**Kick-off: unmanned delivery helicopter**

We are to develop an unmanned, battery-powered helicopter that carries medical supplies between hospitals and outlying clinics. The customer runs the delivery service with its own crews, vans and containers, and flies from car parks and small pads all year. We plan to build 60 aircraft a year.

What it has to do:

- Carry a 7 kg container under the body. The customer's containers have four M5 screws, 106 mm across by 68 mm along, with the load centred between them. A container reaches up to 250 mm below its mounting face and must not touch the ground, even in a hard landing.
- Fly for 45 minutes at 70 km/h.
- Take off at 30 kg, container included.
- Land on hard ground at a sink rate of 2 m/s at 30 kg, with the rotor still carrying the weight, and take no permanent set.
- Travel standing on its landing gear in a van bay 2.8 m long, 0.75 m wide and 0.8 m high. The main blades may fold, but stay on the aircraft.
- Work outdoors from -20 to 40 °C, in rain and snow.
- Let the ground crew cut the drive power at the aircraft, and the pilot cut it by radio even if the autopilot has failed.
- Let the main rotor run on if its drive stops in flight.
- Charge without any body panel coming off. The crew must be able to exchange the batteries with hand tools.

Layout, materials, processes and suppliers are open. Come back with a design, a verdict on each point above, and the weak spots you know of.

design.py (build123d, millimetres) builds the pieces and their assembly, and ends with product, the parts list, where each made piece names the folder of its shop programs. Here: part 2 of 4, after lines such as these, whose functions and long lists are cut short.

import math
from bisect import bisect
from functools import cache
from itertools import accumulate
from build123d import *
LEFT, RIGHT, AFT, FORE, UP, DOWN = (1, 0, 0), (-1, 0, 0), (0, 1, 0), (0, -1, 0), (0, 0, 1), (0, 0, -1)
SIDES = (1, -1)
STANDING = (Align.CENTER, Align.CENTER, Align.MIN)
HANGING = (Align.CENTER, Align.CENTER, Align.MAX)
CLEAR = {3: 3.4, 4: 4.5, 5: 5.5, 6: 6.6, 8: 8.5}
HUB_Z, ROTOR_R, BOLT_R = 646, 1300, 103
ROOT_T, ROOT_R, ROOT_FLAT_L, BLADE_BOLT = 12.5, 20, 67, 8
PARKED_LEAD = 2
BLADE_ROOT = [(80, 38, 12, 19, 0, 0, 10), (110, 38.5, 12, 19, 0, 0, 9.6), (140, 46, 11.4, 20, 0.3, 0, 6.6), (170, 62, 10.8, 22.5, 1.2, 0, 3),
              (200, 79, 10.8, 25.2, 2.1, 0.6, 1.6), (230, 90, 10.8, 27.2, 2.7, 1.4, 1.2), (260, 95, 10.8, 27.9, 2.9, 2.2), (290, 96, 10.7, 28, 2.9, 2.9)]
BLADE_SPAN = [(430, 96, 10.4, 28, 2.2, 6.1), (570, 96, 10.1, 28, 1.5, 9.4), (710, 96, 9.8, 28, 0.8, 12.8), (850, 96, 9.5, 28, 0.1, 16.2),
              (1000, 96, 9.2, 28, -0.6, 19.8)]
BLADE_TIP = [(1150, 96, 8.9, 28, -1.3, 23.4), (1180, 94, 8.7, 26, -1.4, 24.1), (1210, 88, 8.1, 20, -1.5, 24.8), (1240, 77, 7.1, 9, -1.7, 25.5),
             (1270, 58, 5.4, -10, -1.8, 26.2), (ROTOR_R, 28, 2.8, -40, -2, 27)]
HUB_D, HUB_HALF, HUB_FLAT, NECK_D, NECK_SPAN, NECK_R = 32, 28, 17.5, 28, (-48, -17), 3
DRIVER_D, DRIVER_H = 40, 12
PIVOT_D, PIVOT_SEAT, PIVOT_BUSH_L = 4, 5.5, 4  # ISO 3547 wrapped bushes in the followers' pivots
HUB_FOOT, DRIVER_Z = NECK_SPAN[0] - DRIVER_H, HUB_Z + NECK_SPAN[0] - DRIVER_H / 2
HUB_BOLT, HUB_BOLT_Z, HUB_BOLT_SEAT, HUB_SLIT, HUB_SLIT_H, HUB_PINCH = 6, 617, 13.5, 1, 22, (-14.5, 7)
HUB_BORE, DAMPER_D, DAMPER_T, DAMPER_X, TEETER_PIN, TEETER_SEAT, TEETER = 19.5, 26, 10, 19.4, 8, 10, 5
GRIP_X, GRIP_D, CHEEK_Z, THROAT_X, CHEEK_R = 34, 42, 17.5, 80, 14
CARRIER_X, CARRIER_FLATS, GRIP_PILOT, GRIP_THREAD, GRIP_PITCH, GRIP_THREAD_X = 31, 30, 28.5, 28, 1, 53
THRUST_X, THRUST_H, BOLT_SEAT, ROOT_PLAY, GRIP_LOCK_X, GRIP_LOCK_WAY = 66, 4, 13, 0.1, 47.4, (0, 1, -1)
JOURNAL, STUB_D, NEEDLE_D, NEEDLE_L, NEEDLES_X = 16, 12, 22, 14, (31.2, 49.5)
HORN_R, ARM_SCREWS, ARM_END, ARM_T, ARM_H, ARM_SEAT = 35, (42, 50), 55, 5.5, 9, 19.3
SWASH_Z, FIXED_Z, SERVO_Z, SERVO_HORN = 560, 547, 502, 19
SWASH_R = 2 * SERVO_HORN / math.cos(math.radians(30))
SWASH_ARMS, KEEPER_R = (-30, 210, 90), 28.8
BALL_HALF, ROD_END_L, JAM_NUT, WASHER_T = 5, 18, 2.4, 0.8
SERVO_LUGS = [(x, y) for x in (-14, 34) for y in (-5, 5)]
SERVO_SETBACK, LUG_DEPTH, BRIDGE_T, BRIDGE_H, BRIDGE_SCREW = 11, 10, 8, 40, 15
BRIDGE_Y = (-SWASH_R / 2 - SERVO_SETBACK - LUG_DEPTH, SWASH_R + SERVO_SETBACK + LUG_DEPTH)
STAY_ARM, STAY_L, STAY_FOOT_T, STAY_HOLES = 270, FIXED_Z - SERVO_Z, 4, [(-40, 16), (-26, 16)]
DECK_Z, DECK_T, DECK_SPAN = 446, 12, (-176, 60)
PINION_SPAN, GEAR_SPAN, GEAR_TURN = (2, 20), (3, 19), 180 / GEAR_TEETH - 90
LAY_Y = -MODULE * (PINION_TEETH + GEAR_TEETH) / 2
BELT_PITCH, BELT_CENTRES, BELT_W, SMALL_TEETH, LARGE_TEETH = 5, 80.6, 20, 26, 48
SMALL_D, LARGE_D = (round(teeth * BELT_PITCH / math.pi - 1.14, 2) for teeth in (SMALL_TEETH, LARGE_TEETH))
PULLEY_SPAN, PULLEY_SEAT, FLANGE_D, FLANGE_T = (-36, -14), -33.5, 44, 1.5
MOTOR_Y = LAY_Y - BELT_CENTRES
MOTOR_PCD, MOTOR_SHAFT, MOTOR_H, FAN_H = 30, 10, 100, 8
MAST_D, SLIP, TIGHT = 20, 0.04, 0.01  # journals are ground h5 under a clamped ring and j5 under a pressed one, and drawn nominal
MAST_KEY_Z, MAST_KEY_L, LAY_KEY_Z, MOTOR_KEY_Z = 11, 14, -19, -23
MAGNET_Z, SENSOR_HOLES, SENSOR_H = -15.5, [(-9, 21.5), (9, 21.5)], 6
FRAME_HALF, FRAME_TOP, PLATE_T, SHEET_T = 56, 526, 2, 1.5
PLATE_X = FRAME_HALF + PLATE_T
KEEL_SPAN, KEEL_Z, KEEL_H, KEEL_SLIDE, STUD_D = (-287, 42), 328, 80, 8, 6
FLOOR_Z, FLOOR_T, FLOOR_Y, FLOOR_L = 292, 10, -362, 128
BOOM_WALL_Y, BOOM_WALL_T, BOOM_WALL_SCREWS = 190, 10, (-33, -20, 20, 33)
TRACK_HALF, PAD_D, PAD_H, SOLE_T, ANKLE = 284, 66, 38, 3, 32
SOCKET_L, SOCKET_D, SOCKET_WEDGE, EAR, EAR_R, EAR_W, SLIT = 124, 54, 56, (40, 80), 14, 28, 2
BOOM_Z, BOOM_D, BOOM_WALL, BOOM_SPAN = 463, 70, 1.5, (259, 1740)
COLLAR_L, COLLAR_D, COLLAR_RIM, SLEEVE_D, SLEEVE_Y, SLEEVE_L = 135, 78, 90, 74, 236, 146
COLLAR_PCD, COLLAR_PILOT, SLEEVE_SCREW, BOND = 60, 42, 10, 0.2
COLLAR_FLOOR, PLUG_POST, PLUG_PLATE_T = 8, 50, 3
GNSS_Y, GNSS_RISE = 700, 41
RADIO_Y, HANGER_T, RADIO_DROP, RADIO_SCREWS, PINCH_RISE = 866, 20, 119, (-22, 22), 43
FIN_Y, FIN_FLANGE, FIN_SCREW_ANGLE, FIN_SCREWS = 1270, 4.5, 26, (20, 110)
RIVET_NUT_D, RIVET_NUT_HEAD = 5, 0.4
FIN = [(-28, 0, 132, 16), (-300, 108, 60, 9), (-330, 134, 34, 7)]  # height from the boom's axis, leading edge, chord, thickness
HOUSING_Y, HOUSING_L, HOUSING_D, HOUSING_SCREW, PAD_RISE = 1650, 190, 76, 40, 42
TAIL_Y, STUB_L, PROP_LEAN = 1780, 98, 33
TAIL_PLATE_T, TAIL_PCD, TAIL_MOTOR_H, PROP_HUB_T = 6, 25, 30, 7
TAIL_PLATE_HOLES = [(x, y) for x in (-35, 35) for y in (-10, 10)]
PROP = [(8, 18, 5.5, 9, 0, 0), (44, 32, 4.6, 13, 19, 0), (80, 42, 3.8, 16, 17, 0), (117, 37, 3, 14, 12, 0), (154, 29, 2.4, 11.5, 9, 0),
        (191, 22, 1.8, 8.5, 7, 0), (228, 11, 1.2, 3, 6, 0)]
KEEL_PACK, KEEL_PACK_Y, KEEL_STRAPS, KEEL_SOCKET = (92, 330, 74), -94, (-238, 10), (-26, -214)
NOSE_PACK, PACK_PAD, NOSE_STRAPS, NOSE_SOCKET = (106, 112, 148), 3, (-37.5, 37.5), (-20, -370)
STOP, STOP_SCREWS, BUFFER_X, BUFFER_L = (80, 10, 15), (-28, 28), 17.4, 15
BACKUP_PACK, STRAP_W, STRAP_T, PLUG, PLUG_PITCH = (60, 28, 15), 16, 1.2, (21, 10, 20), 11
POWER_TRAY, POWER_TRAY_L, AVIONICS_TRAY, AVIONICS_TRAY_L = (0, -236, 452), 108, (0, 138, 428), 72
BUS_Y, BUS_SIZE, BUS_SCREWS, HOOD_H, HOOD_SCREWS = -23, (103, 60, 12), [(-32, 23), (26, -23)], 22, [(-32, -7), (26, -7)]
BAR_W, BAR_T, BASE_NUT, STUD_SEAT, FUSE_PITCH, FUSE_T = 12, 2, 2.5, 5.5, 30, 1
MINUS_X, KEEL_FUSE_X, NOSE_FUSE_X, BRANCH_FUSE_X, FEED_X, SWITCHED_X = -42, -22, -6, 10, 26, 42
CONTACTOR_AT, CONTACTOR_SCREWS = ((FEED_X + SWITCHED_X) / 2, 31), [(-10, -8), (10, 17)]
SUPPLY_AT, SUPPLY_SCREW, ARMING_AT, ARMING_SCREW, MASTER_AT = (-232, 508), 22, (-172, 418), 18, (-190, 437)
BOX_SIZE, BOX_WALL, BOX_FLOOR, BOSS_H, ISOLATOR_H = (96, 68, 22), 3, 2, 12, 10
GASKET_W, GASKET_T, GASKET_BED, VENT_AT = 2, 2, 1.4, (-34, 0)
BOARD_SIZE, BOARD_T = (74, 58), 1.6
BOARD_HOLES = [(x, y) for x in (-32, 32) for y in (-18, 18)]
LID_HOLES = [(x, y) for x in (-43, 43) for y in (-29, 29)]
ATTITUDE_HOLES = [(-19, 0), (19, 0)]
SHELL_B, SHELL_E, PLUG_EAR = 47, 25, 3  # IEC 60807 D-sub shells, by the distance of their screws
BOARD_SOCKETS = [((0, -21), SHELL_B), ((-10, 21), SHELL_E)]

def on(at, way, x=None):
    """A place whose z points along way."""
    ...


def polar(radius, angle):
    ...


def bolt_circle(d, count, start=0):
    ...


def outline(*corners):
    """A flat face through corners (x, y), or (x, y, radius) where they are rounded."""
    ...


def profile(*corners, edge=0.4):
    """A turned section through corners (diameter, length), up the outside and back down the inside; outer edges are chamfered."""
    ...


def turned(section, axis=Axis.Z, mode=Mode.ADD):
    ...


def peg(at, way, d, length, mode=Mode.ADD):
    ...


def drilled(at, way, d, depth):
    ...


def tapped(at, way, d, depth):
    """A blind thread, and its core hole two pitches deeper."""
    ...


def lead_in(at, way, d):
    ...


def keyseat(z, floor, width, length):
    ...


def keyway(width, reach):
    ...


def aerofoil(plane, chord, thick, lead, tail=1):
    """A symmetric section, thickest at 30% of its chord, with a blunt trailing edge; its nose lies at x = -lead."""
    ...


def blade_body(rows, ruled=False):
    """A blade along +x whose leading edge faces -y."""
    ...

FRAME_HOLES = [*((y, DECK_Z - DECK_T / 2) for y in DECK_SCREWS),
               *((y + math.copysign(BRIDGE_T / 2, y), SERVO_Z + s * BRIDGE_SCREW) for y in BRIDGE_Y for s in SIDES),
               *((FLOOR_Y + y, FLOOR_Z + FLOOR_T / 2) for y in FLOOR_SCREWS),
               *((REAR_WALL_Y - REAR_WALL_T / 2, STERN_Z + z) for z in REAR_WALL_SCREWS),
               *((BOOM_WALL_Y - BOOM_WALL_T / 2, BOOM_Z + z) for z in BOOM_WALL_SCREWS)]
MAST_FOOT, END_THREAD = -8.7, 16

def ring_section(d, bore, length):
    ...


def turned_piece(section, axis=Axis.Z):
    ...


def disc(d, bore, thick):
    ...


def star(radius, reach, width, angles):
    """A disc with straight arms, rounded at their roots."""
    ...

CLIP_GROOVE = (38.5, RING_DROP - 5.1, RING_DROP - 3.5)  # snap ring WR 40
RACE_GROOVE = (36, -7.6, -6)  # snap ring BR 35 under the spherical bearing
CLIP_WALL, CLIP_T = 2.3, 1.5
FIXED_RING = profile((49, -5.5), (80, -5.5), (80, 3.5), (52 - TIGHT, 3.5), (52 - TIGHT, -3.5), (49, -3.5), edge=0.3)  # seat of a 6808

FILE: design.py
def make_fixed_ring():
    with BuildPart() as part:
        turned(FIXED_RING)
        extrude(star(29.5, SWASH_R - BALL_HALF, 10, (*SWASH_ARMS, STAY_ARM)), amount=10, both=True, mode=Mode.INTERSECT)
        for angle in (*SWASH_ARMS, STAY_ARM):
            tapped((*polar(SWASH_R - BALL_HALF, angle), 0), (*polar(-1, angle), 0), 3, 6)
        for angle in SWASH_ARMS:
            drilled((*polar(KEEPER_R, angle), 4), DOWN, 3, 10)
    return part.part


# ---- Rotor head

@cache
def make_follower_arm():
    near, far = HUB_FLAT + 0.1, HUB_FLAT + 5.9
    with BuildPart() as part:
        with BuildSketch():
            add(outline((-5, near, 1), (15, near, 4.5), (26, 3, 3), (HORN_R + 5, 3, 1), (HORN_R + 5, 10, 1), (29, 10, 4.5), (18, far, 4), (-5, far, 1)))
        extrude(amount=ARM_H / 2, both=True)
        drilled((0, 0, 0), AFT, PIVOT_SEAT, 30)
        drilled((HORN_R, 0, 0), AFT, 3, 30)
    return part.part


LINK_L = DRIVER_Z - SWASH_Z - ROD_END_L
FOLLOWER_LINK = profile((0, -LINK_L - 8), (3, -LINK_L - 8), (3, -LINK_L), (5.5, -LINK_L), (5.5, -7), (10, -4.5), (10, 5), (0, 5))


@cache
def make_follower_link():
    with BuildPart() as part:
        turned(FOLLOWER_LINK)
        Box(20, 5.8, 60, mode=Mode.INTERSECT)
        drilled((0, -5, 0), AFT, PIVOT_SEAT, 10)
    return part.part


PITCH_ROD_HALF = (HUB_Z - SWASH_Z) / 2 - ROD_END_L
PITCH_ROD = profile((0, -PITCH_ROD_HALF - 7), (3, -PITCH_ROD_HALF - 7), (3, 5 - PITCH_ROD_HALF), (6, 5 - PITCH_ROD_HALF),
                    (6, PITCH_ROD_HALF - 5), (3, PITCH_ROD_HALF - 5), (3, PITCH_ROD_HALF + 7), (0, PITCH_ROD_HALF + 7))


@cache
def make_pitch_rod():
    return turned_piece(PITCH_ROD)


HUB_TOP, HUB_FLOOR = HUB_D / 2 + 0.5, NECK_SPAN[1] + 2
HUB_BLANK = profile((MAST_D, HUB_FOOT), (DRIVER_D, HUB_FOOT), (DRIVER_D, NECK_SPAN[1]), (66, NECK_SPAN[1]), (66, HUB_TOP), (0, HUB_TOP),
                    (0, HUB_FLOOR), (MAST_D, HUB_FLOOR))


def make_rotor_hub():
    """Its slit foot pinches the mast and drives the followers; a fitted bolt crosses its neck."""
    low, high = NECK_SPAN
    with BuildPart() as head:
        with BuildSketch(Plane.YZ):
            add(outline((-HUB_FLAT, high), (HUB_FLAT, high), (HUB_FLAT, HUB_TOP, 8.5), (-HUB_FLAT, HUB_TOP, 8.5)))
        extrude(amount=HUB_FLAT, both=True)
        peg((-HUB_HALF, 0, 0), LEFT, HUB_D, 2 * HUB_HALF)
        with Locations((0, 0, high)):
            Box(2 * HUB_HALF, 2 * HUB_FLAT, 50, align=HANGING)
    with BuildPart() as part:
        turned(HUB_BLANK)
        revolve(Plane.XZ * outline((NECK_D / 2, low, NECK_R), (DRIVER_D, low), (DRIVER_D, high), (NECK_D / 2, high, NECK_R)), Axis.Z, mode=Mode.SUBTRACT)
        add(head.part, mode=Mode.INTERSECT)
        drilled((-HUB_HALF, 0, 0), LEFT, HUB_BORE, 2 * HUB_HALF)
        drilled((0, -HUB_D, 0), AFT, TEETER_SEAT, 2 * HUB_D)
        drilled((0, -HUB_D, HUB_BOLT_Z - HUB_Z), AFT, HUB_BOLT, 2 * HUB_D)
        drilled((0, -HUB_D, DRIVER_Z - HUB_Z), AFT, 3, 2 * HUB_D)
        for s in SIDES:
            drilled((s * DAMPER_X, 0, 0), (s, 0, 0), DAMPER_D, DAMPER_T)
            lead_in((s * HUB_HALF, 0, 0), (-s, 0, 0), DAMPER_D)
            drilled((0, s * HUB_BOLT_SEAT, HUB_BOLT_Z - HUB_Z), (0, s, 0), 13, 5)
            pinch = (s * HUB_PINCH[0], s * HUB_PINCH[1], DRIVER_Z - HUB_Z)
            drilled(pinch, (0, s, 0), 8, 20)
            drilled(pinch, (0, -s, 0), CLEAR[4], HUB_PINCH[1])
            drilled(pinch, (0, -s, 0), 4, 30)
        with Locations((0, 0, HUB_FOOT)):
            Box(DRIVER_D + 2, HUB_SLIT, HUB_SLIT_H, align=STANDING, mode=Mode.SUBTRACT)
    return part.part


SPINDLE_END, PIN_SEAT = THRUST_X + THRUST_H, TEETER_PIN - 0.02
SPINDLE_HALF = [(19.2, 1), (JOURNAL, 13), (JOURNAL, THRUST_X - 0.5), (STUB_D, THRUST_X - 0.5), (STUB_D, SPINDLE_END), (0, SPINDLE_END)]
SPINDLE = profile(*((d, -x) for d, x in SPINDLE_HALF[::-1]), *SPINDLE_HALF)


def make_spindle():
    """It has no step where the blades bend it; it meets the hub's bore only when the dampers are squeezed home."""
    with BuildPart() as part:
        turned(SPINDLE, Axis.X)
        drilled((0, -10, 0), AFT, PIN_SEAT, 20)
        for s in SIDES:
            tapped((s * SPINDLE_END, 0, 0), (-s, 0, 0), 8, END_THREAD)
    return part.part


PIN_GROOVE = (7, HUB_FLAT + 1.1, HUB_FLAT + 2.05)  # DIN 6799, size 7
PIN_HALF = HUB_FLAT + 4
PIN = profile((0, -PIN_HALF), (TEETER_PIN, -PIN_HALF), (TEETER_PIN, PIN_HALF), (0, PIN_HALF))


def make_teeter_pin():
    """Tight in the spindle; its ends rock in the hub's two bushes."""
    d, low, high = PIN_GROOVE
    with BuildPart() as part:
        turned(PIN)
        for s in SIDES:
            turned([(d / 2, s * low), (TEETER_PIN, s * low), (TEETER_PIN, s * high), (d / 2, s * high)], mode=Mode.SUBTRACT)
    return part.part


def make_damper():
    """Of 90 Shore A."""
    return disc(DAMPER_D + 0.1, JOURNAL, DAMPER_T)


GRIP_END, GRIP_SEAT = BOLT_R + CHEEK_R + 0.5, NEEDLE_D - 0.03  # R6 for an HK1614 in light metal
CARRIER_D, CARRIER_FLOOR = GRIP_PILOT - SLIP, NEEDLES_X[1] + NEEDLE_L
CARRIER = profile((GRIP_SEAT, CARRIER_X), (HUB_D, CARRIER_X), (HUB_D, GRIP_X), (CARRIER_D, GRIP_X), (CARRIER_D, GRIP_THREAD_X - 3), (GRIP_THREAD, GRIP_THREAD_X - 2),
                  (GRIP_THREAD, THRUST_X), (JOURNAL + 0.5, THRUST_X), (JOURNAL + 0.5, CARRIER_FLOOR), (GRIP_SEAT, CARRIER_FLOOR), edge=0.3)
GRIP_THREAD_END, GRIP_CORE = THRUST_X + 2, GRIP_THREAD - GRIP_PITCH
GRIP = profile((GRIP_PILOT, GRIP_X), (HUB_D + 1, GRIP_X), (GRIP_D, 39), (GRIP_D, 88), (34, GRIP_END), (0, GRIP_END), (0, SPINDLE_END + 7.5), (15, SPINDLE_END + 7.5),
               (15, SPINDLE_END + 3.2), (GRIP_CORE, SPINDLE_END + 3.2), (GRIP_CORE, GRIP_THREAD_X), (GRIP_PILOT, GRIP_THREAD_X), edge=0.3)


@cache
def make_bearing_carrier():
    """Holds a grip's needle bearings and leans on its thrust bearing; the grip is screwed over it."""
    with BuildPart() as part:
        turned(CARRIER, Axis.X)
        Box(200, 50, CARRIER_FLATS, mode=Mode.INTERSECT)
    return part.part


@cache
def make_blade_grip():
    """Its bore is blind, so the cheeks are solid and the grease stays in."""
    with BuildPart() as part:
        turned(GRIP, Axis.X)
        drilled((GRIP_X, 0, 0), LEFT, GRIP_THREAD, GRIP_THREAD_END - GRIP_X)
        with BuildSketch():
            wide, tip = GRIP_D / 2 + 1, BOLT_R + CHEEK_R
            add(outline((0, -wide), (62, -wide), (tip, -13, 12), (tip, 13, 12), (62, wide), (0, wide)))
        extrude(amount=CHEEK_Z, both=True, mode=Mode.INTERSECT)
        with BuildSketch(Plane.XZ):
            gap = (ROOT_T + ROOT_PLAY) / 2
            add(outline((THROAT_X, -gap, 3.2), (130, -gap), (130, gap), (THROAT_X, gap, 3.2)))
        extrude(amount=GRIP_D, both=True, mode=Mode.SUBTRACT)
        with BuildSketch(Plane.XZ.offset(ARM_SEAT)):  # the pitch arm is bedded in this groove with retaining compound
            SlotCenterToCenter(2 * ARM_END, ARM_H + 0.1)
        extrude(amount=ARM_T, mode=Mode.SUBTRACT)
        with Locations((BOLT_R, 0, CHEEK_Z)):
            CounterBoreHole(BLADE_BOLT / 2, 7, CHEEK_Z - BOLT_SEAT)
        for x in ARM_SCREWS:
            drilled((x, 0, 0), FORE, 3, GRIP_D)
        drilled((GRIP_LOCK_X, 0, 0), GRIP_LOCK_WAY, 4, GRIP_D)
    return part.part


@cache
def make_pitch_arm():
    back = -ARM_SEAT - ARM_T
    with BuildPart() as part:
        with BuildSketch():
            add(outline((ARM_END, -ARM_SEAT), (35, -ARM_SEAT, 2), (14, 4.5 - HORN_R, 4.5), (BALL_HALF, 4.5 - HORN_R, 1), (BALL_HALF, -4.5 - HORN_R, 1),
                        (16, -4.5 - HORN_R, 5), (36, back, 4.5), (ARM_END, back, 2)))
        extrude(amount=ARM_H / 2, both=True)
        for x in ARM_SCREWS:
            drilled((x, 0, 0), FORE, CLEAR[3], 30)
        tapped((BALL_HALF, -HORN_R, 0), LEFT, 3, 7.5)
    return part.part


# ---- Boom and tail; the z of the collar, sleeve and plug plate points aft

SLEEVE_IN = SLEEVE_Y - BOOM_WALL_Y
SLEEVE_WAYS = [(x, 0, z) for x, z in bolt_circle(2, 4, 45)]
COLLAR = profile((38, -4), (COLLAR_PILOT - 0.1, -4), (COLLAR_PILOT - 0.1, 0), (COLLAR_D, 0), (COLLAR_D, COLLAR_L - 24), (82, COLLAR_L - 22),
                 (82, COLLAR_L - 9), (COLLAR_RIM, COLLAR_L - 9), (COLLAR_RIM, COLLAR_L), (SLEEVE_D, COLLAR_L), (SLEEVE_D, SLEEVE_IN),
                 (71, SLEEVE_IN), (71, COLLAR_FLOOR), (38, COLLAR_FLOOR), edge=0.5)
SLEEVE_RING = BOOM_SPAN[0] - PLUG_PLATE_T - SLEEVE_Y
SLEEVE = profile((62, 0), (SLEEVE_D - 0.08, 0), (SLEEVE_D - 0.08, SLEEVE_L - 14), (77, SLEEVE_L - 14), (77, SLEEVE_L), (BOOM_D + BOND, SLEEVE_L),
                 (BOOM_D + BOND, SLEEVE_RING), (62, SLEEVE_RING), edge=0.5)


def make_boom_collar():
    with BuildPart() as part:
        turned(COLLAR)
        for x, y in bolt_circle(COLLAR_PCD, 6, 30):
            drilled((x, y, 0), UP, 5, COLLAR_FLOOR)
        for x, y in bolt_circle(SHELL_B, 2):
            drilled((x, y, 0), UP, 3, COLLAR_FLOOR)
        for x, _, y in SLEEVE_WAYS:
            drilled((0, 0, SLEEVE_IN + SLEEVE_SCREW), (x, y, 0), CLEAR[4], 50)
    return part.part


def make_boom_sleeve():
    with BuildPart() as part:
        turned(SLEEVE)
        for x, _, y in SLEEVE_WAYS:
            drilled((0, 0, SLEEVE_SCREW), (x, y, 0), 4, 50)
    return part.part


def d_shell(screws, play=0):
    """The outline of a D-sub's shell."""
    x, y = (screws - 8.6 + play) / 2, (8 + play) / 2
    return outline((1.4 - x, -y, 2), (x - 1.4, -y, 2), (x, y, 2), (-x, y, 2))


def make_plug_plate():
    """Bonded in the sleeve ahead of the boom; its socket meets the collar's plug as the boom is pushed home."""
    with BuildPart() as part:
        with BuildSketch():
            Circle(BOOM_D / 2)
            add(d_shell(SHELL_B, 1), mode=Mode.SUBTRACT)
            with GridLocations(0, 38, 1, 2):
                Circle(9, mode=Mode.SUBTRACT)
        extrude(amount=PLUG_PLATE_T)
        with Locations(*bolt_circle(SHELL_B, 2)):
            Hole(1.5)
    return part.part


FIN_WAYS = [(s * math.sin(math.radians(FIN_SCREW_ANGLE)), 0, -math.cos(math.radians(FIN_SCREW_ANGLE))) for s in SIDES]
SADDLE_BORE, RADIO_LEAD_Y = BOOM_D + 2 * BOND, RADIO_Y - 26


def make_tail_boom():
    """Carbon tube: it rings at about 26 Hz standing and 50 Hz in the air, clear of the rotor's 15 to 19 and 30 to 38."""
    with BuildPart() as part:
        peg((0, 0, 0), AFT, BOOM_D, BOOM_SPAN[1] - BOOM_SPAN[0])
        drilled((0, 0, 0), AFT, BOOM_D - 2 * BOOM_WALL, BOOM_SPAN[1])
        for way in FIN_WAYS:
            for y in FIN_SCREWS:
                drilled((0, FIN_Y + y - BOOM_SPAN[0], 0), way, RIVET_NUT_D, BOOM_D)
        for way in (RIGHT, DOWN):
            drilled((0, HOUSING_Y + HOUSING_SCREW - BOOM_SPAN[0], 0), way, RIVET_NUT_D, BOOM_D)
        drilled((0, GNSS_Y - BOOM_SPAN[0], 0), UP, 10, BOOM_D)
        drilled((0, RADIO_LEAD_Y - BOOM_SPAN[0], 0), DOWN, 10, BOOM_D)
    return part.part


def make_antenna_saddle():
    with BuildPart() as part:
        peg((0, -48, 0), AFT, BOOM_D + 4, 96)
        with BuildSketch(Plane.XY.offset(6)):
            Ellipse(36, 46)
        with BuildSketch(Plane.XY.offset(GNSS_RISE)):
            Ellipse(30, 31)
        loft()
        drilled((0, -60, 0), AFT, SADDLE_BORE, 120)
        drilled((0, 0, 0), UP, 14, GNSS_RISE)
    return part.part


def make_radio_clamp():
    with BuildPart() as part:
        with BuildSketch(Plane.XZ):
            Circle(BOOM_D / 2 + 6)
            add(outline((-9, 30), (9, 30), (9, PINCH_RISE + 5, 2), (-9, PINCH_RISE + 5, 2)))
            add(outline((-22, -30), (-11, -56, 20), (-11, -RADIO_DROP - 36, 4), (11, -RADIO_DROP - 36, 4), (11, -56, 20), (22, -30)))
            Circle(BOOM_D / 2 + 0.05, mode=Mode.SUBTRACT)
            Rectangle(SLIT, 60, align=(Align.CENTER, Align.MIN), mode=Mode.SUBTRACT)
            with Locations(*((0, z - RADIO_DROP) for z in RADIO_SCREWS)):
                Circle(CLEAR[4] / 2, mode=Mode.SUBTRACT)
        extrude(amount=HANGER_T / 2, both=True)
        drilled((-20, 0, PINCH_RISE), LEFT, CLEAR[3], 40)
        for s in SIDES:
            drilled((s * 9, 0, PINCH_RISE), (s, 0, 0), 9, 20)
    return part.part


def make_ventral_fin():
    def sections(wall, lift):
        return [aerofoil(Plane(origin=(0, 0, z + lift), x_dir=AFT, z_dir=UP), chord - 12 * wall, thick - 2 * wall, -lead - 2 * wall, 1.4)
                for z, lead, chord, thick in FIN]

    with BuildPart() as part:
        peg((0, 4, 0), AFT, BOOM_D + 2 * FIN_FLANGE, FIN[0][2] - 4)
        with Locations((0, 0, -29)):
            Box(46, 400, 20, align=HANGING, mode=Mode.INTERSECT)
        add(Solid.make_loft(sections(0, 0), ruled=True))
        add(Solid.make_loft(sections(1.8, 4), ruled=True), mode=Mode.SUBTRACT)
        drilled((0, -10, 0), AFT, BOOM_D, 200)
        drilled((0, FIN[-1][1] + 9, FIN[-1][0]), UP, 3, 8)  # drain
        for way in FIN_WAYS:
            for y in FIN_SCREWS:
                drilled((0, y, 0), way, CLEAR[3], 42)
                drilled((0, y, 0), way, 6.5, BOOM_D / 2 + RIVET_NUT_HEAD)  # sits on a rivet nut's head
    return part.part


TAIL_IN = TAIL_Y - HOUSING_Y


def make_tail_housing():
    r, seat = HOUSING_D / 2, BOOM_SPAN[1] - HOUSING_Y
    with BuildPart() as part:
        with BuildSketch():
            add(outline((0, 0), (r + 2, 0, 1), (r + 2, 10, 1), (r, 12), (r, HOUSING_L, 14), (21, HOUSING_L + 8, 6),
                        (20, HOUSING_L + STUB_L, 12), (0, HOUSING_L + STUB_L)))
        revolve(axis=Axis.Y)
        with BuildSketch(Plane.YZ):
            with Locations((TAIL_IN, 0)):
                RectangleRounded(84, 36, 8)
        extrude(amount=-PAD_RISE)
        turned([(0, 0), (SADDLE_BORE / 2, 0), (SADDLE_BORE / 2, seat), (33.5, seat), (33.5, seat + 4), (r - 3, seat + 8), (r - 3, HOUSING_L - 12),
                (17, HOUSING_L + 5), (16, HOUSING_L + STUB_L - 8), (0, HOUSING_L + STUB_L - 4)], Axis.Y, Mode.SUBTRACT)
        for y, z in TAIL_PLATE_HOLES:
            drilled((-PAD_RISE, TAIL_IN + y, z), LEFT, 4, 12)
        for way in (RIGHT, DOWN):
            drilled((0, HOUSING_SCREW, 0), way, CLEAR[3], 45)
            with BuildSketch(Plane(origin=(0, 0, 0), x_dir=AFT, z_dir=way)):  # slides over a rivet nut's head
                SlotCenterToCenter(2 * HOUSING_SCREW, 7)
            extrude(amount=BOOM_D / 2 + RIVET_NUT_HEAD + 0.2, mode=Mode.SUBTRACT)
        drilled((0, TAIL_IN, 0), (-1, 0, -1), 12, 45)  # the motor's lead
    return part.part


def make_tail_motor_plate():
    with BuildPart() as part:
        with BuildSketch():
            RectangleRounded(82, 34, 7)
        extrude(amount=TAIL_PLATE_T)
        Hole(5)
        with Locations(*TAIL_PLATE_HOLES, *bolt_circle(TAIL_PCD, 4, 45)):
            Hole(CLEAR[3] / 2)
        for x, y in bolt_circle(TAIL_PCD, 4, 45):
            drilled((x, y, 0), UP, 6.5, 2.5)
    return part.part


# ---- Electrics

FRONT_ROW, REAR_ROW = -FUSE_PITCH / 2, FUSE_PITCH / 2
FUSED_X = (KEEL_FUSE_X, NOSE_FUSE_X, BRANCH_FUSE_X)
PLUS_STUDS, POWER_POSTS = [(x, REAR_ROW) for x in (*FUSED_X, FEED_X)], [(MINUS_X, REAR_ROW), (SWITCHED_X, REAR_ROW)]
LEAD_STUDS = [(x, FRONT_ROW) for x in (MINUS_X, *FUSED_X, SWITCHED_X)]
BAR_Z = BUS_SIZE[2] + BASE_NUT
POWER_POST = ring_section(10, CLEAR[5], SHEET_T + BAR_Z)


def make_bus_block():
    """It only carries the studs: bars, fuses and lugs are squeezed between two steel nuts on each."""
    with BuildPart() as part:
        with BuildSketch():
            RectangleRounded(*BUS_SIZE[:2], 4)
        extrude(amount=BUS_SIZE[2])
        for x, y in PLUS_STUDS + LEAD_STUDS:
            drilled((x, y, 0), UP, CLEAR[5], BUS_SIZE[2])
            drilled((x, y, 0), UP, 10, STUD_SEAT)
        with Locations(*POWER_POSTS):
            Hole(5.25)
        with Locations(*((x, y, BUS_SIZE[2]) for x, y in BUS_SCREWS)):
            CounterBoreHole(CLEAR[3] / 2, 3.25, BUS_SIZE[2] - STUD_SEAT)
        with Locations(*HOOD_SCREWS):
            Hole(1.5)
    return part.part


def bus_bar(holes):
    with BuildPart() as part:
        with BuildSketch():
            SlotCenterPoint((Vector(holes[0]) + Vector(holes[-1])) / 2, holes[0], BAR_W)
        extrude(amount=BAR_T)
        with Locations(*holes):
            Hole(CLEAR[5] / 2)
    return part.part


def make_plus_bar():
    return bus_bar(PLUS_STUDS)


def make_minus_bar():
    return bus_bar([LEAD_STUDS[0], POWER_POSTS[0]])


def make_bar_washer():
    return disc(BAR_W, CLEAR[5], BAR_T)

@cache
def make_power_post():
    """Leads the current straight down to a terminal of the main controller."""
    return turned_piece(POWER_POST)


def make_bus_hood():
    """Keeps rain and tools off the live bars."""
    length, width, _ = BUS_SIZE
    with BuildPart() as part:
        with BuildSketch():
            RectangleRounded(length, width, 4)
        extrude(amount=HOOD_H)
        with BuildSketch():
            RectangleRounded(length - 3, width - 3, 2.5)
            with Locations(*HOOD_SCREWS):
                Circle(3.4, mode=Mode.SUBTRACT)
        extrude(amount=HOOD_H - 1.5, mode=Mode.SUBTRACT)
        ways = [(MINUS_X, -1, 8, 20), *((x, -1, 8, 13) for x, _ in LEAD_STUDS[1:]), (MINUS_X, 1, 11, 11), (CONTACTOR_AT[0], 1, 29, 7.5)]
        for x, end, wide, high in ways:
            with Locations((x, end * width / 2, 0)):
                Box(wide, 8, high, align=STANDING, mode=Mode.SUBTRACT)
        with Locations(*HOOD_SCREWS):
            Hole(1.8)
    return part.part


def box_room(more=0):
    """The room in the avionics box, round the bosses of the lid's screws."""
    x, y = BOX_SIZE[0] / 2 - BOX_WALL + more, BOX_SIZE[1] / 2 - BOX_WALL + more
    quarter = [(x, y - 7.5, 3.2), (x - 7.5, y - 7.5, 4), (x - 7.5, y, 3.2)]
    half = [*quarter, *((-u, v, r) for u, v, r in quarter[::-1])]
    return outline(*half, *((-u, -v, r) for u, v, r in half))


def make_avionics_box():
    length, width, height = BOX_SIZE
    with BuildPart() as part:
        with BuildSketch():
            RectangleRounded(length, width, 5)
        extrude(amount=height)
        extrude(Pos(0, 0, BOSS_H) * box_room(), amount=height, mode=Mode.SUBTRACT)
        extrude(Pos(0, 0, height - GASKET_BED) * box_room(GASKET_W), amount=height, mode=Mode.SUBTRACT)
        with BuildSketch(Plane.XY.offset(BOX_FLOOR)) as well:  # the board rests on the four corners that this leaves
            Rectangle(56, width - 2 * BOX_WALL - 2)
            Rectangle(length - 2 * BOX_WALL - 2, 28)
            fillet(well.vertices(), 5.5)
        extrude(amount=height, mode=Mode.SUBTRACT)
        for u, v in BOARD_HOLES:
            drilled((u, v, 0), UP, 3, BOSS_H)
        for u, v in LID_HOLES:
            tapped((u, v, height), DOWN, 3, 7)
    return part.part


def make_lid_gasket():
    with BuildPart() as part:
        with BuildSketch():
            add(box_room(GASKET_W))
            add(box_room(), mode=Mode.SUBTRACT)
        extrude(amount=GASKET_T)
    return part.part


SOCKET_HOLES = [(x + s * shell / 2, y) for (x, y), shell in BOARD_SOCKETS for s in SIDES]


def make_avionics_lid():
    """The board's two sealed sockets stand through it; the barometer breathes through a membrane."""
    with BuildPart() as part:
        with BuildSketch():
            RectangleRounded(*BOX_SIZE[:2], 5)
            for at, shell in BOARD_SOCKETS:
                add(Pos(*at) * d_shell(shell, 1), mode=Mode.SUBTRACT)
        extrude(amount=SHEET_T)
        with Locations(*LID_HOLES, *ATTITUDE_HOLES, *SOCKET_HOLES):
            Hole(CLEAR[3] / 2)
        with Locations(VENT_AT):
            Hole(CLEAR[6] / 2)
    return part.part


def make_flight_board():
    with BuildPart() as part:
        with BuildSketch():
            RectangleRounded(*BOARD_SIZE, 2)
        extrude(amount=BOARD_T)
        with Locations(*BOARD_HOLES):
            Hole(1.6)
    return part.part


# ---- Bought parts

CAP_HEADS = {3: (5.5, 2.5), 4: (7, 3), 5: (8.5, 4), 6: (10, 5), 8: (13, 6)}  # ISO 4762: head, key
BUTTON_HEADS = {3: (5.7, 2), 4: (7.6, 2.5), 5: (9.5, 3), 8: (14, 5)}  # ISO 7380: head, key
LOCK_NUTS = {3: (5.5, 2.4, 4), 4: (7, 3.2, 5), 5: (8, 4.7, 6.2), 6: (10, 5.2, 7)}  # ISO 10511: flats, hexagon, height


def hexagon(z, flats, height, mode=Mode.ADD):
    with BuildSketch(Plane.XY.offset(z)) as shape:
        RegularPolygon(flats / 2, 6, major_radius=False)
    extrude(shape.sketch, amount=height, mode=mode)


@cache
def make_screw(standard, d, length):
    with BuildPart() as part:
        Cylinder(d / 2, length, align=HANGING)
        if standard == "ISO4762":
            Cylinder(CAP_HEADS[d][0] / 2, d, align=STANDING)
            hexagon(d, CAP_HEADS[d][1], -0.55 * d, Mode.SUBTRACT)
        else:
            r, height = BUTTON_HEADS[d][0] / 2, 0.55 * d
            turned([(0, 0), (r, 0), (r, 0.15 * height), (0.9 * r, 0.4 * height), (0.45 * r, height), (0, height)])
            hexagon(height, BUTTON_HEADS[d][1], -0.6 * height, Mode.SUBTRACT)
    return part.part


@cache
def make_lock_nut(d):
    flats, body, height = LOCK_NUTS[d]
    with BuildPart() as part:
        hexagon(0, flats, body)
        Cylinder(0.45 * flats, height, align=STANDING)
        Hole(d / 2)
    return part.part


@cache
def make_nut(d, flats, height):
    with BuildPart() as part:
        hexagon(0, flats, height)
        Hole(d / 2)
    return part.part


@cache
def make_flange_nut():
    with BuildPart() as part:
        add([make_nut(5, 8, 6), disc(11.8, 5, 1)])
    return part.part


@cache
def make_shoulder_screw(d, length, thread_d, thread_length, head_d, head_h):
    tip, fit = -length - thread_length, d - 0.03
    with BuildPart() as part:
        turned(profile((0, tip), (thread_d, tip), (thread_d, -length), (fit, -length), (fit, 0), (head_d, 0), (head_d, head_h), (0, head_h), edge=0.2))
        hexagon(head_h, (thread_d + 1) / 2, -0.6 * head_h, Mode.SUBTRACT)
    return part.part


def make_pivot_screw():
    return make_shoulder_screw(PIVOT_D, 6, 3, 6, 7, 3)


@cache
def make_pivot_bush():
    bore, d, half = PIVOT_D + SLIP, PIVOT_SEAT + 0.04, PIVOT_BUSH_L / 2
    return turned_piece(profile((bore, -half), (d, -half), (d, half), (bore, half), edge=0.2))


@cache
def make_teeter_bush():
    return turned_piece(profile((TEETER_PIN + SLIP, -6.5), (TEETER_SEAT + 0.04, -6.5), (TEETER_SEAT + 0.04, 0), (15, 0), (15, 1), (TEETER_PIN + SLIP, 1), edge=0))


@cache
def make_e_clip():
    with BuildPart() as part:
        add(disc(14, PIN_GROOVE[0], 0.9))
        Box(10, 5.9, 4, align=(Align.MIN, Align.CENTER, Align.CENTER), mode=Mode.SUBTRACT)
    return part.part


@cache
def make_main_blade():
    """Its origin is the blade bolt. It is moulded straight, and drawn as it sags at rest."""
    with BuildPart() as part:
        with Locations((-BOLT_R, 0, 0)):
            add([blade_body(BLADE_ROOT), blade_body([BLADE_ROOT[-1], *BLADE_SPAN, BLADE_TIP[0]], ruled=True), blade_body(BLADE_TIP)])
        with Locations((0, 0, ROOT_T / 2 + 5), (0, 0, -ROOT_T / 2 - 5)):
            Box(2 * ROOT_FLAT_L, 100, 10, mode=Mode.SUBTRACT)
        with BuildSketch():
            Rectangle(40, 80, align=(Align.MAX, Align.CENTER))
            Circle(ROOT_R, mode=Mode.SUBTRACT)
        extrude(amount=20, both=True, mode=Mode.SUBTRACT)
        drilled((0, 0, -ROOT_T), UP, BLADE_BOLT + 0.03, 2 * ROOT_T)
    return part.part


def pulley(section, d, teeth, key):
    """HTD 5M, with a DIN 6885 keyway of (width, depth from the axis)."""
    r, (low, high) = d / 2, PULLEY_SPAN
    with BuildPart() as part:
        turned(section)
        with BuildSketch(Plane.XY.offset(low)):  # the tip radii of its hobbed teeth are left off
            with PolarLocations(0, teeth):
                add(outline((r - 2.15, -1.35, 1.4), (r + 0.2, -1.85), (r + 0.2, 1.85), (r - 2.15, 1.35, 1.4)))
        extrude(amount=high - low, mode=Mode.SUBTRACT)
        keyway(*key)
    return part.part


def make_large_pulley():
    low, high = PULLEY_SPAN
    return pulley(profile((12, -30), (64, -30), (64, low), (LARGE_D, low), (LARGE_D, high), (64, high), (64, -26), (24, -26), (24, high), (17, high),
                          (17, -8), (12, -8), edge=0), LARGE_D, LARGE_TEETH, (4, 7.7))


def make_motor_pulley():
    low, high = PULLEY_SPAN
    return pulley(profile((MOTOR_SHAFT, PULLEY_SEAT), (18, PULLEY_SEAT), (18, low - FLANGE_T), (FLANGE_D, low - FLANGE_T), (FLANGE_D, low), (SMALL_D, low),
                          (SMALL_D, high), (FLANGE_D, high), (FLANGE_D, high + FLANGE_T), (MOTOR_SHAFT, high + FLANGE_T), edge=0), SMALL_D, SMALL_TEETH, (3, 6.4))


@cache
def make_rivet_nut():
    """As set, with its bulge behind the boom's wall."""
    grip = -BOOM_WALL - 0.1
    return turned_piece(profile((3, -7.5), (RIVET_NUT_D, -7.5), (RIVET_NUT_D, grip - 1.3), (6.4, grip - 0.9), (6.4, grip - 0.05), (RIVET_NUT_D, grip),
                                (RIVET_NUT_D, 0), (6, 0), (6, RIVET_NUT_HEAD), (3.6, RIVET_NUT_HEAD), (3.6, -3), (3, -3), edge=0))


@cache
def make_pin(d, length):
    return turned_piece(profile((0, 0), (d, 0), (d, length), (0, length)))


@cache
def make_rod(d=3, length=25):
    return turned_piece(profile((0, -length), (d, -length), (d, 0), (0, 0)))


@cache
def make_clinch_nut():
    return turned_piece(profile((3, -0.9), (4.2, -0.9), (4.2, 0), (6.3, 0), (6.3, 1.5), (3, 1.5), edge=0))


@cache
def make_insert():
    return turned_piece(profile((3, -4), (4, -4), (4, 0), (3, 0), edge=0))


@cache
def make_post(length):
    with BuildPart() as part:
        hexagon(0, 8, length)
        Hole(1.5)
    return part.part


@cache
def make_plug_post():
    with BuildPart() as part:
        hexagon(0, 5.5, PLUG_POST)
        Cylinder(1.5, 6, align=HANGING)
        drilled((0, 0, PLUG_POST), DOWN, 3, 8)
    return part.part


def make_key(width, height, length):
    with BuildPart() as part:
        with BuildSketch(Plane.YZ):
            SlotOverall(length, width, rotation=90)
        extrude(amount=height)
    return part.part


@cache
def make_grooved_bearing(bore, d, width):
    """Inner ring with its row of balls as a rib, and outer ring."""
    race, balls = bore + 0.32 * (d - bore), bore + 0.7 * (d - bore)
    track = [(race, 0), (race, 0.3 * width), (balls, 0.3 * width), (balls, 0.7 * width), (race, 0.7 * width), (race, width)]
    groove = [(across + 0.06, z + lift) for (across, z), lift in zip(track, (0, -0.03, -0.03, 0.03, 0.03, 0))]
    return (turned_piece(profile((bore, 0), *track, (bore, width), edge=0)), turned_piece(profile((d, 0), (d, width), *groove[::-1], edge=0)))


@cache
def make_thrust_bearing(bore, d, height):
    """Shaft washer, and housing washer with the caged balls."""
    return (disc(d - 0.4, bore, 2.7),
            turned_piece(profile((bore + 3, 2.7), (d - 3, 2.7), (d - 3, height - 2.7), (d, height - 2.7), (d, height), (bore + 1, height),
                                 (bore + 1, height - 2.7), (bore + 3, height - 2.7), edge=0)))


def make_clutch():
    with BuildPart() as part:
        turned(ring_section(47, MAST_D, 14))
        keyway(6, 11.6)
        with Locations(Rot(0, 0, GEAR_TURN) * Pos(23.5, 0, 0)):
            Box(3, 3, 40, mode=Mode.SUBTRACT)
    return part.part


def make_circlip():
    """A snap ring without lugs, since it turns inside the fixed ring's lip."""
    with BuildPart() as part:
        add(disc(CLIP_GROOVE[0] + 2 * CLIP_WALL, CLIP_GROOVE[0], CLIP_T))
        Box(30, 5, 4, align=(Align.MIN, Align.CENTER, Align.CENTER), mode=Mode.SUBTRACT)
    return part.part


def make_race_circlip():
    """A snap ring without lugs, since the ball tilts inside it."""
    with BuildPart() as part:
        add(disc(RACE_GROOVE[0], RACE_GROOVE[0] - 2 * CLIP_WALL, CLIP_T))
        Box(30, 8, 4, align=(Align.MIN, Align.CENTER, Align.CENTER), mode=Mode.SUBTRACT)
    return part.part


def make_lip_seal():
    return turned_piece(profile((33, 0), (37, 0), (37, 7), (22, 7), (MAST_D, 4), (MAST_D, 3), (23, 3), (24, 5), (33, 5), edge=0))


def make_swash_ball():
    with BuildPart() as part:
        Sphere(14.5)
        Box(30, 30, 16, mode=Mode.INTERSECT)
        Hole((MAST_D + SLIP) / 2)
    return part.part


def make_swash_race():
    with BuildPart() as part:
        Cylinder(17.5, 12)
        Sphere(14.54, mode=Mode.SUBTRACT)
    return part.part


@cache
def make_rod_end():
    """Its bolt lies along z, its shank along x."""
    with BuildPart() as part:
        Cylinder(6, 4)
        turned([(0, 4.5), (1.8, 4.5), (2.8, 8), (2.8, ROD_END_L), (0, ROD_END_L)], Axis.X)
        Sphere(4.04, mode=Mode.SUBTRACT)
        drilled((ROD_END_L, 0, 0), RIGHT, 3, 10)
        drilled((ROD_END_L, 0, 0), RIGHT, 3.3, 1.2)
    return part.part


@cache
def make_rod_end_ball():
    with BuildPart() as part:
        Sphere(4)
        Cylinder(2.4, 2 * BALL_HALF)
        Hole(1.55)
    return part.part


def make_belt():
    with BuildPart() as part:  # its teeth are left off
        for back, mode in ((1.7, Mode.ADD), (0, Mode.SUBTRACT)):
            large, small = LARGE_D / 2 + back, SMALL_D / 2 + back
            lean = -math.degrees(math.asin((large - small) / BELT_CENTRES))
            (ax, ay), (bx, by) = polar(large, lean), polar(small, lean)
            with BuildSketch():
                with BuildLine():
                    ThreePointArc((ax, ay), (0, large), (-ax, ay))
                    ThreePointArc((bx, by - BELT_CENTRES), (0, -small - BELT_CENTRES), (-bx, by - BELT_CENTRES))
                    for s in SIDES:
                        Line((s * ax, ay), (s * bx, by - BELT_CENTRES))
                make_face()
            extrude(amount=BELT_W, dir=UP, mode=mode)
    return part.part


def make_motor_stator():
    with BuildPart() as part:
        turned(profile((12.1, 0), (60, 0), (60, 14), (24, 14), (24, 20), (52, 20), (52, MOTOR_H - 10), (12.1, MOTOR_H - 10)))
        for x, y in bolt_circle(MOTOR_PCD, 4, 45):
            drilled((x, y, 0), UP, 4, 8)
    return part.part


def make_motor_rotor():
    """Its fan draws air in over the base and up through the windings."""
    with BuildPart() as part:
        turned(profile((0, PULLEY_SEAT + 0.3), (MOTOR_SHAFT, PULLEY_SEAT + 0.3), (MOTOR_SHAFT, PULLEY_SPAN[1] + FLANGE_T),
                       (12, PULLEY_SPAN[1] + FLANGE_T), (12, MOTOR_H - 9.9), (20, MOTOR_H - 9.9), (20, MOTOR_H - 6), (53, MOTOR_H - 6),
                       (53, 19), (63, 19), (63, MOTOR_H), (0, MOTOR_H), edge=0))
        drilled((0, 0, PULLEY_SEAT), UP, 4, 11)
        keyseat(MOTOR_KEY_Z, 3.2, 3, 16)
        for x, y in bolt_circle(33, 6):
            drilled((x, y, MOTOR_H - 8), UP, 12, 10)
        with Locations((0, 0, MOTOR_H)):
            with PolarLocations(27, 12):
                Box(8, 1.5, FAN_H - 1, align=STANDING)
        peg((0, 0, MOTOR_H + FAN_H), DOWN, 63, 1)
    return part.part


def make_tail_stator():
    with BuildPart() as part:
        turned(profile((6.1, 0), (44, 0), (44, 6), (20, 6), (20, 9), (50, 9), (50, 23), (6.1, 23)))
        for x, y in bolt_circle(TAIL_PCD, 4, 45):
            drilled((x, y, 0), UP, 3, 6)
    return part.part


def make_tail_bell():
    with BuildPart() as part:
        turned(profile((0, 1), (6, 1), (6, 23.1), (18, 23.1), (18, 25), (51, 25), (51, 7), (58, 7), (58, 26), (28, TAIL_MOTOR_H), (4, TAIL_MOTOR_H),
                       (4, TAIL_MOTOR_H + 4), (0, TAIL_MOTOR_H + 4), edge=0))
        for s in SIDES:
            drilled((s * 6, 0, TAIL_MOTOR_H), DOWN, 3, 6)
    return part.part


def make_tail_propeller():
    with BuildPart() as part:
        Cylinder(13, PROP_HUB_T)
        with PolarLocations(0, 2):
            add(blade_body(PROP))
        drilled((0, 0, -5), UP, 4.1, 10)
        for s in SIDES:
            drilled((s * 6, 0, -5), UP, 3.2, 10)
    return part.part


@cache
def make_servo_case():
    with BuildPart() as part:
        with BuildSketch():
            with Locations((10, 0)):
                RectangleRounded(40, 20, 2.5)
        extrude(amount=-38)
        with Locations((10, 0, -LUG_DEPTH)):
            Box(53.6, 18, 2.5, align=STANDING)
        with Locations(*SERVO_LUGS):
            Hole(CLEAR[3] / 2)
        drilled((0, 0, 0), DOWN, 6.1, 6)
    return part.part


@cache
def make_servo_output():
    return turned_piece(profile((0, -5.95), (6, -5.95), (6, 4), (3, 4), (3, -2), (0, -2), edge=0))


@cache
def make_servo_horn():
    with BuildPart() as part:
        with BuildSketch(Plane.XY.offset(1)):
            Circle(5.5)
            with Locations((SERVO_HORN / 2, 0)):
                SlotCenterToCenter(SERVO_HORN, 7)
        extrude(amount=5)
        drilled((0, 0, 0), UP, 6, 4)
        Hole(1.6)
        drilled((SERVO_HORN, 0, 0), UP, 3, 6)
    return part.part


def make_case(size, holes=()):
    """A cased unit that stands on its face with the M3 holes."""
    with BuildPart() as part:
        with BuildSketch():
            RectangleRounded(*size[:2], 3)
        extrude(amount=size[2])
        for x, y in holes:
            drilled((x, y, 0), UP, 3, 8)
    return part.part


@cache
def make_block(*size):
    with BuildPart() as part:
        Box(*size, align=STANDING)
    return part.part


def make_battery(size, socket):
    with BuildPart() as part:
        add(make_case(size))
        with Locations(socket):
            Box(*PLUG, mode=Mode.SUBTRACT)
    return part.part


def make_strap(*corners):
    """Drawn taut round corners (x, z)."""
    with BuildPart() as part:  # its buckle and overlap are left off
        with BuildSketch(Plane.XZ):
            add(outline(*corners))
            offset(amount=STRAP_T)
            add(outline(*corners), mode=Mode.SUBTRACT)
        extrude(amount=STRAP_W / 2, both=True)
    return part.part


@cache
def make_pack_strap(size, under):
    return make_strap((-size[0] / 2, -under), (size[0] / 2, -under), (size[0] / 2, size[2]), (-size[0] / 2, size[2]))


def make_backup_strap():
    """Goes round the backup battery and the side plate's top rail."""
    half, depth, top = BACKUP_PACK[1] / 2, BACKUP_PACK[2], FRAME_TOP - SUPPLY_AT[1]
    return make_strap((-depth, -half), (PLATE_T, -half), (PLATE_T, top), (0, top), (-depth, half))


@cache
def make_clip(reach):
    """Stands on its adhesive foot; leads run between its jaws, along x."""
    with BuildPart() as part:
        Box(8, 14, 1.2, align=STANDING)
        with GridLocations(0, 5.8, 1, 2):
            Box(8, 1.6, reach, align=STANDING)
    return part.part


@cache
def make_edge_strip():
    with BuildPart() as part:
        Box(36, SHEET_T + 2, 4.4)
        Box(36, SHEET_T, 3, align=HANGING, mode=Mode.SUBTRACT)
    return part.part


def make_controller(size, screws, terminals=()):
    """Hangs by its flat face, which has the M5 supply terminals; its fins point down."""
    with BuildPart() as part:
        with BuildSketch():
            RectangleRounded(*size[:2], 3)
        extrude(amount=-size[2])
        with Locations((0, 0, -size[2])):
            with GridLocations(6, 0, size[0] // 6 - 1, 1):
                Box(3, size[1], size[2] / 5, align=STANDING, mode=Mode.SUBTRACT)
        for d, depth, spots in ((3, 8, screws), (5, 13, terminals)):
            for x, y in spots:
                drilled((x, y, 0), DOWN, d, depth)
    return part.part


def make_contactor():
    """Its two copper tabs reach forward onto the bus."""
    stud = BUS_Y + REAR_ROW - CONTACTOR_AT[1]
    with BuildPart() as part:
        add(make_case((30, 44, 36)))
        with Locations(*((x, y, 3) for x, y in CONTACTOR_SCREWS)):
            Box(10, 10, 40, align=STANDING, mode=Mode.SUBTRACT)
            Hole(CLEAR[3] / 2)
        with BuildSketch(Plane.XY.offset(BAR_Z + BAR_T)):
            with Locations(*((x - CONTACTOR_AT[0], stud) for x in (FEED_X, SWITCHED_X))):
                add(outline((-BAR_W / 2, -6, 3), (BAR_W / 2, -6, 3), (BAR_W / 2, 19), (-BAR_W / 2, 19)))
                Circle(CLEAR[5] / 2, mode=Mode.SUBTRACT)
        extrude(amount=BAR_T)
    return part.part


@cache
def make_fuse():
    with BuildPart() as part:  # MIDI, ISO 8820-5
        Box(12, FUSE_PITCH + 11, FUSE_T, align=STANDING)
        Box(12, 16, 7, align=STANDING)
        with GridLocations(0, FUSE_PITCH, 1, 2):
            Hole(CLEAR[5] / 2)
    return part.part


def make_master_switch():
    with BuildPart() as part:  # its lever is drawn fast
        Box(13, 8, 13, align=HANGING)
        turned(profile((0, 0), (6, 0), (6, 8), (3, 8), (3, 11), (5, 12), (5, 20), (0, 20)))
    return part.part


def make_lid_vent():
    with BuildPart() as part:
        hexagon(0, 10, 3)
        peg((0, 0, 0), DOWN, 6, 5)
    return part.part


def make_speed_sensor():
    with BuildPart() as part:
        with BuildSketch():
            add(outline((-13, 13, 2), (13, 13, 2), (13, 25, 2), (-13, 25, 2)))
        extrude(amount=-SENSOR_H)
        with Locations(*SENSOR_HOLES):
            Hole(CLEAR[3] / 2)
    return part.part


def d_connector(screws, flange, hole, low, high):
    """A D-sub's flange on z = 0, and its shell from low to high."""
    with BuildPart() as part:
        with BuildSketch():
            RectangleRounded(screws + 6, 12.5, 1)
        extrude(amount=flange)
        with Locations(*bolt_circle(screws, 2)):
            Hole(hole / 2)
        extrude(Pos(0, 0, low) * d_shell(screws), amount=high - low)
    return part.part


SOCKET_H = BOX_SIZE[2] - BOSS_H - BOARD_T


def make_board_socket(screws):
    return d_connector(screws, SOCKET_H, 3, 0, SOCKET_H + 6)


def make_hooded_plug(screws):
    with BuildPart() as part:
        add(d_connector(screws, PLUG_EAR, CLEAR[3], 0, PLUG_EAR))
        add(make_case((screws - 6, 14, 24)))
        extrude(d_shell(screws, 0.1), amount=4.6, mode=Mode.SUBTRACT)
    return part.part


def make_boom_socket():
    return d_connector(SHELL_B, 1, CLEAR[3], -6, 6.8)


def make_boom_plug():
    with BuildPart() as part:
        add(d_connector(SHELL_B, 1, CLEAR[3], -6, 1))
        extrude(d_shell(SHELL_B, 1.4), amount=6.8)
        extrude(Pos(0, 0, 1) * d_shell(SHELL_B, 0.2), amount=6, mode=Mode.SUBTRACT)
    return part.part


@cache
def make_buffer():
    return turned_piece(profile((0, -10), (4, -10), (4, 0), (15, 0), (15, BUFFER_L), (0, BUFFER_L)))


@cache
def make_panel_socket():
    with BuildPart() as part:
        add(make_case((44, 16, 16), [(-ARMING_SCREW, 0), (ARMING_SCREW, 0)]))
        Box(*PLUG, mode=Mode.SUBTRACT)
    return part.part


@cache
def make_plug():
    with BuildPart() as part:
        Box(PLUG[0] + 0.05, PLUG[1] + 0.05, PLUG[2])
        fillet(part.edges().group_by(Axis.Z)[0], 3)
    return part.part


@cache
def make_battery_plug():
    """Its two leads pass through to the contacts."""
    with BuildPart() as part:
        add(make_plug())
        with GridLocations(PLUG_PITCH, 0, 2, 1):
            Hole(3.5)
    return part.part


@cache
def make_isolator():
    return turned_piece(profile((3, 0), (10, 0), (10, ISOLATOR_H), (3, ISOLATOR_H), (3, ISOLATOR_H + 6), (0, ISOLATOR_H + 6), (0, 5.5), (3, 5.5), edge=0))


def make_grommet(hole, wall):
    return turned_piece(profile((5, -1.5), (hole + 2, -1.5), (hole + 2, 0), (hole, 0), (hole, wall), (hole + 1.2, wall), (hole - 1, wall + 1.5), (5, wall + 1.5)))


def make_camera():
    with BuildPart() as part:
        with BuildSketch(Plane.YZ):
            add(outline((-24, -10, 4), (-24, -36, 6), (-12, -51, 5), (22, -51, 6), (24, -34, 5), (14, -10, 4)))
        extrude(amount=27, both=True)
        chamfer(part.faces().filter_by(Axis.X).edges(), 2.5)
        Box(32, 22, 12, align=HANGING)
        for s in SIDES:
            drilled((s * 10, 0, 0), DOWN, 3, 7)
            drilled((s * 12, -25, -23), AFT, 16, 3)
    return part.part


def make_gnss_antenna():
    with BuildPart() as part:
        with BuildSketch(Plane.XZ):
            add(outline((0, 0), (33, 0, 1), (32, 13, 12), (12, 18, 30), (0, 18)))
        revolve(axis=Axis.Z)
    return part.part


WHIP_AT = (6, 28)


def make_radio():
    with BuildPart() as part:
        Box(42, 38, 82, align=(Align.CENTER, Align.MIN, Align.CENTER))
        fillet(part.edges(), 4)
        for z in RADIO_SCREWS:
            drilled((0, 0, z), AFT, 4, 8)
        drilled((*WHIP_AT, -41), UP, 6, 7)
    return part.part


def make_whip():
    return turned_piece(profile((0, -215), (5, -215), (8, -130), (12, -70), (12, -42), (15, -40), (15, -4), (10, 0), (6, 0), (6, 6), (0, 6)))


# ---- Where the copies sit

DECK, LAY, MOTOR = Pos(0, 0, DECK_Z), Pos(0, LAY_Y, DECK_Z) * Rot(0, 0, 90), Pos(0, MOTOR_Y, DECK_Z)
HUB, DRIVER, FLOOR, FLIP = Pos(0, 0, HUB_Z), Pos(0, 0, DRIVER_Z), Pos(0, FLOOR_Y, FLOOR_Z), Rot(180, 0, 0)
GEAR = DECK * Rot(0, 0, GEAR_TURN)
HALVES = [Rot(0, 0, 0), Rot(0, 0, 180)]
GRIPS, FOLLOWERS = [HUB * half for half in HALVES], [DRIVER * half for half in HALVES]
BLADES = [grip * Pos(BOLT_R, 0, 0) * Rot(0, 0, -PARKED_LEAD) for grip in GRIPS]
FEET = [Pos(0, FLOOR_Y, 0) * half * Pos(TRACK_HALF, 0, 0) for half in HALVES]
BRIDGES = [on((0, BRIDGE_Y[0], SERVO_Z), AFT, RIGHT), on((0, BRIDGE_Y[1], SERVO_Z), FORE, LEFT)]
SERVOS = [bridge * Rot(0, 0, turn) * Pos(SERVO_HORN, 0, LUG_DEPTH) for bridge, turn in ((BRIDGES[0], 180), (BRIDGES[0], 0), (BRIDGES[1], 180))]
HORNS = [servo * Rot(0, 0, turn) for servo, turn in zip(SERVOS, (0, 0, 180))]
# Rod ends, each with z toward its screw's head: 1 to 3 at the horns, 4 to 6 on the fixed ring, 7 and 8 at the pitch arms,
# 9 and 10 under them on the turning ring, 11 and 12 on the followers, 13 and 14 on the stay
EYES = [*(on((*polar(SWASH_R, a), SERVO_Z), way, UP) for a, way in zip(SWASH_ARMS, (AFT, AFT, FORE))),
        *(on((*polar(SWASH_R, a), FIXED_Z), (*polar(1, a), 0), DOWN) for a in SWASH_ARMS),
        *(grip * on((0, -HORN_R, 0), RIGHT, DOWN) for grip in GRIPS),
        *(half * on((0, -HORN_R, SWASH_Z), FORE, UP) for half in HALVES),
        *(half * on((HORN_R, 0, SWASH_Z), LEFT, UP) for half in HALVES),
        on((STAY_L, -SWASH_R, FIXED_Z), AFT, RIGHT), on((0, -SWASH_R, FIXED_Z), FORE, LEFT)]
KEEL_BATTERY, NOSE_BATTERY = Pos(0, KEEL_PACK_Y, KEEL_Z + SHEET_T), FLOOR * Pos(0, 0, FLOOR_T + PACK_PAD)
KEEL_PLUG = on((KEEL_SOCKET[0], KEEL_SOCKET[1] - KEEL_PACK_Y, KEEL_PACK[2]), DOWN, LEFT)
NOSE_PLUG = on((NOSE_SOCKET[0], NOSE_SOCKET[1] - FLOOR_Y, NOSE_PACK[2]), DOWN, LEFT)
END_PADS = [*(NOSE_BATTERY * Pos(0, s * (NOSE_PACK[1] + PACK_PAD) / 2, 0) for s in SIDES), KEEL_BATTERY * Pos(0, -(KEEL_PACK[1] + PACK_PAD) / 2, PACK_PAD)]
POWER, AVIONICS = Pos(*POWER_TRAY), Pos(*AVIONICS_TRAY)
BUS, BOX = POWER * Pos(0, BUS_Y, SHEET_T), AVIONICS * Pos(0, 0, SHEET_T + ISOLATOR_H)
LID = BOX * Pos(0, 0, BOX_SIZE[2])
CONTACTOR, MASTER = POWER * Pos(*CONTACTOR_AT, SHEET_T), on((-FRAME_HALF, *MASTER_AT), RIGHT, AFT)
HUB_BOLT_ENDS = [half * on((0, -HUB_BOLT_SEAT, HUB_BOLT_Z), FORE) for half in HALVES]
GRIP_LOCKS = [grip * on((GRIP_LOCK_X, 0, 0), GRIP_LOCK_WAY) * Pos(0, 0, CARRIER_D / 2 + 6) for grip in GRIPS]
BLADE_NUTS = [grip * on((BOLT_R, 0, -CHEEK_Z), DOWN) for grip in GRIPS]
RADIO = Pos(0, RADIO_Y + HANGER_T / 2, BOOM_Z - RADIO_DROP)
TAIL_PAD = on((-PAD_RISE, TAIL_Y, BOOM_Z), RIGHT, AFT)
TAIL_MOTOR = TAIL_PAD * Pos(0, 0, TAIL_PLATE_T)
TAIL_ROTOR = TAIL_MOTOR * Rot(0, 0, 90 - PROP_LEAN)


def station(y, z=BOOM_Z):
    """A place across the body, with z aft and y up."""
    return on((0, y, z), AFT, RIGHT)


def flanks(x, spots, way=1):
    """Places on the left and then the right flank, facing out, or in with way = -1."""
    return [on((s * x, y, z), (s * way, 0, 0), AFT) for s in SIDES for y, z in spots]


def pattern(place, spots, z, way=UP):
    return [place * on((x, y, z), way) for x, y in spots]


def along_grips(*stations, way=LEFT):
    return [grip * on((x, 0, 0), way) for grip in GRIPS for x in stations]


def round_boom(ways, stations, radius):
    return [on(Vector(0, y, BOOM_Z) + Vector(way) * radius, way) for way in ways for y in stations]


FIN_FIX, HOUSING_FIX = (FIN_WAYS, [FIN_Y + y for y in FIN_SCREWS]), ((RIGHT, DOWN), [HOUSING_Y + HOUSING_SCREW])
KEEPERS = [Pos(*polar(KEEPER_R, a), FIXED_Z + 3.5) for a in SWASH_ARMS]
BAR_TOP, CONE_WASHER_T = BAR_Z + BAR_T, 1.2
STUD_TOPS = [*pattern(BUS, LEAD_STUDS[:1], BAR_TOP), *pattern(BUS, LEAD_STUDS[1:4] + PLUS_STUDS[:3], BAR_TOP + FUSE_T),
             *pattern(BUS, PLUS_STUDS[3:], BAR_TOP + BAR_T), *pattern(BUS, LEAD_STUDS[4:], BAR_TOP + BAR_T + FUSE_T)]
POST_TOPS = [*pattern(BUS, POWER_POSTS[:1], BAR_TOP), *pattern(BUS, POWER_POSTS[1:], BAR_TOP + BAR_T + FUSE_T)]
BAR_WASHERS = [*pattern(BUS, LEAD_STUDS[1:] + POWER_POSTS[1:], BAR_Z), *pattern(BUS, LEAD_STUDS[4:], BAR_TOP)]
BOOM_PLUG, BOOM_SOCKET = station(BOOM_WALL_Y + COLLAR_FLOOR + PLUG_POST), on((0, SLEEVE_Y + SLEEVE_RING, BOOM_Z), FORE, LEFT)
ON_WASHER, ON_M6_WASHER = Pos(0, 0, WASHER_T), Pos(0, 0, 1.6)

# The whole aircraft shakes: screws that have no lock nut are set with medium thread lock; those of canopy and keel have a nylon patch
SCREWS = {
    "Frame screw, thread lock": ("ISO7380", 4, 10, flanks(PLATE_X, FRAME_HOLES)),
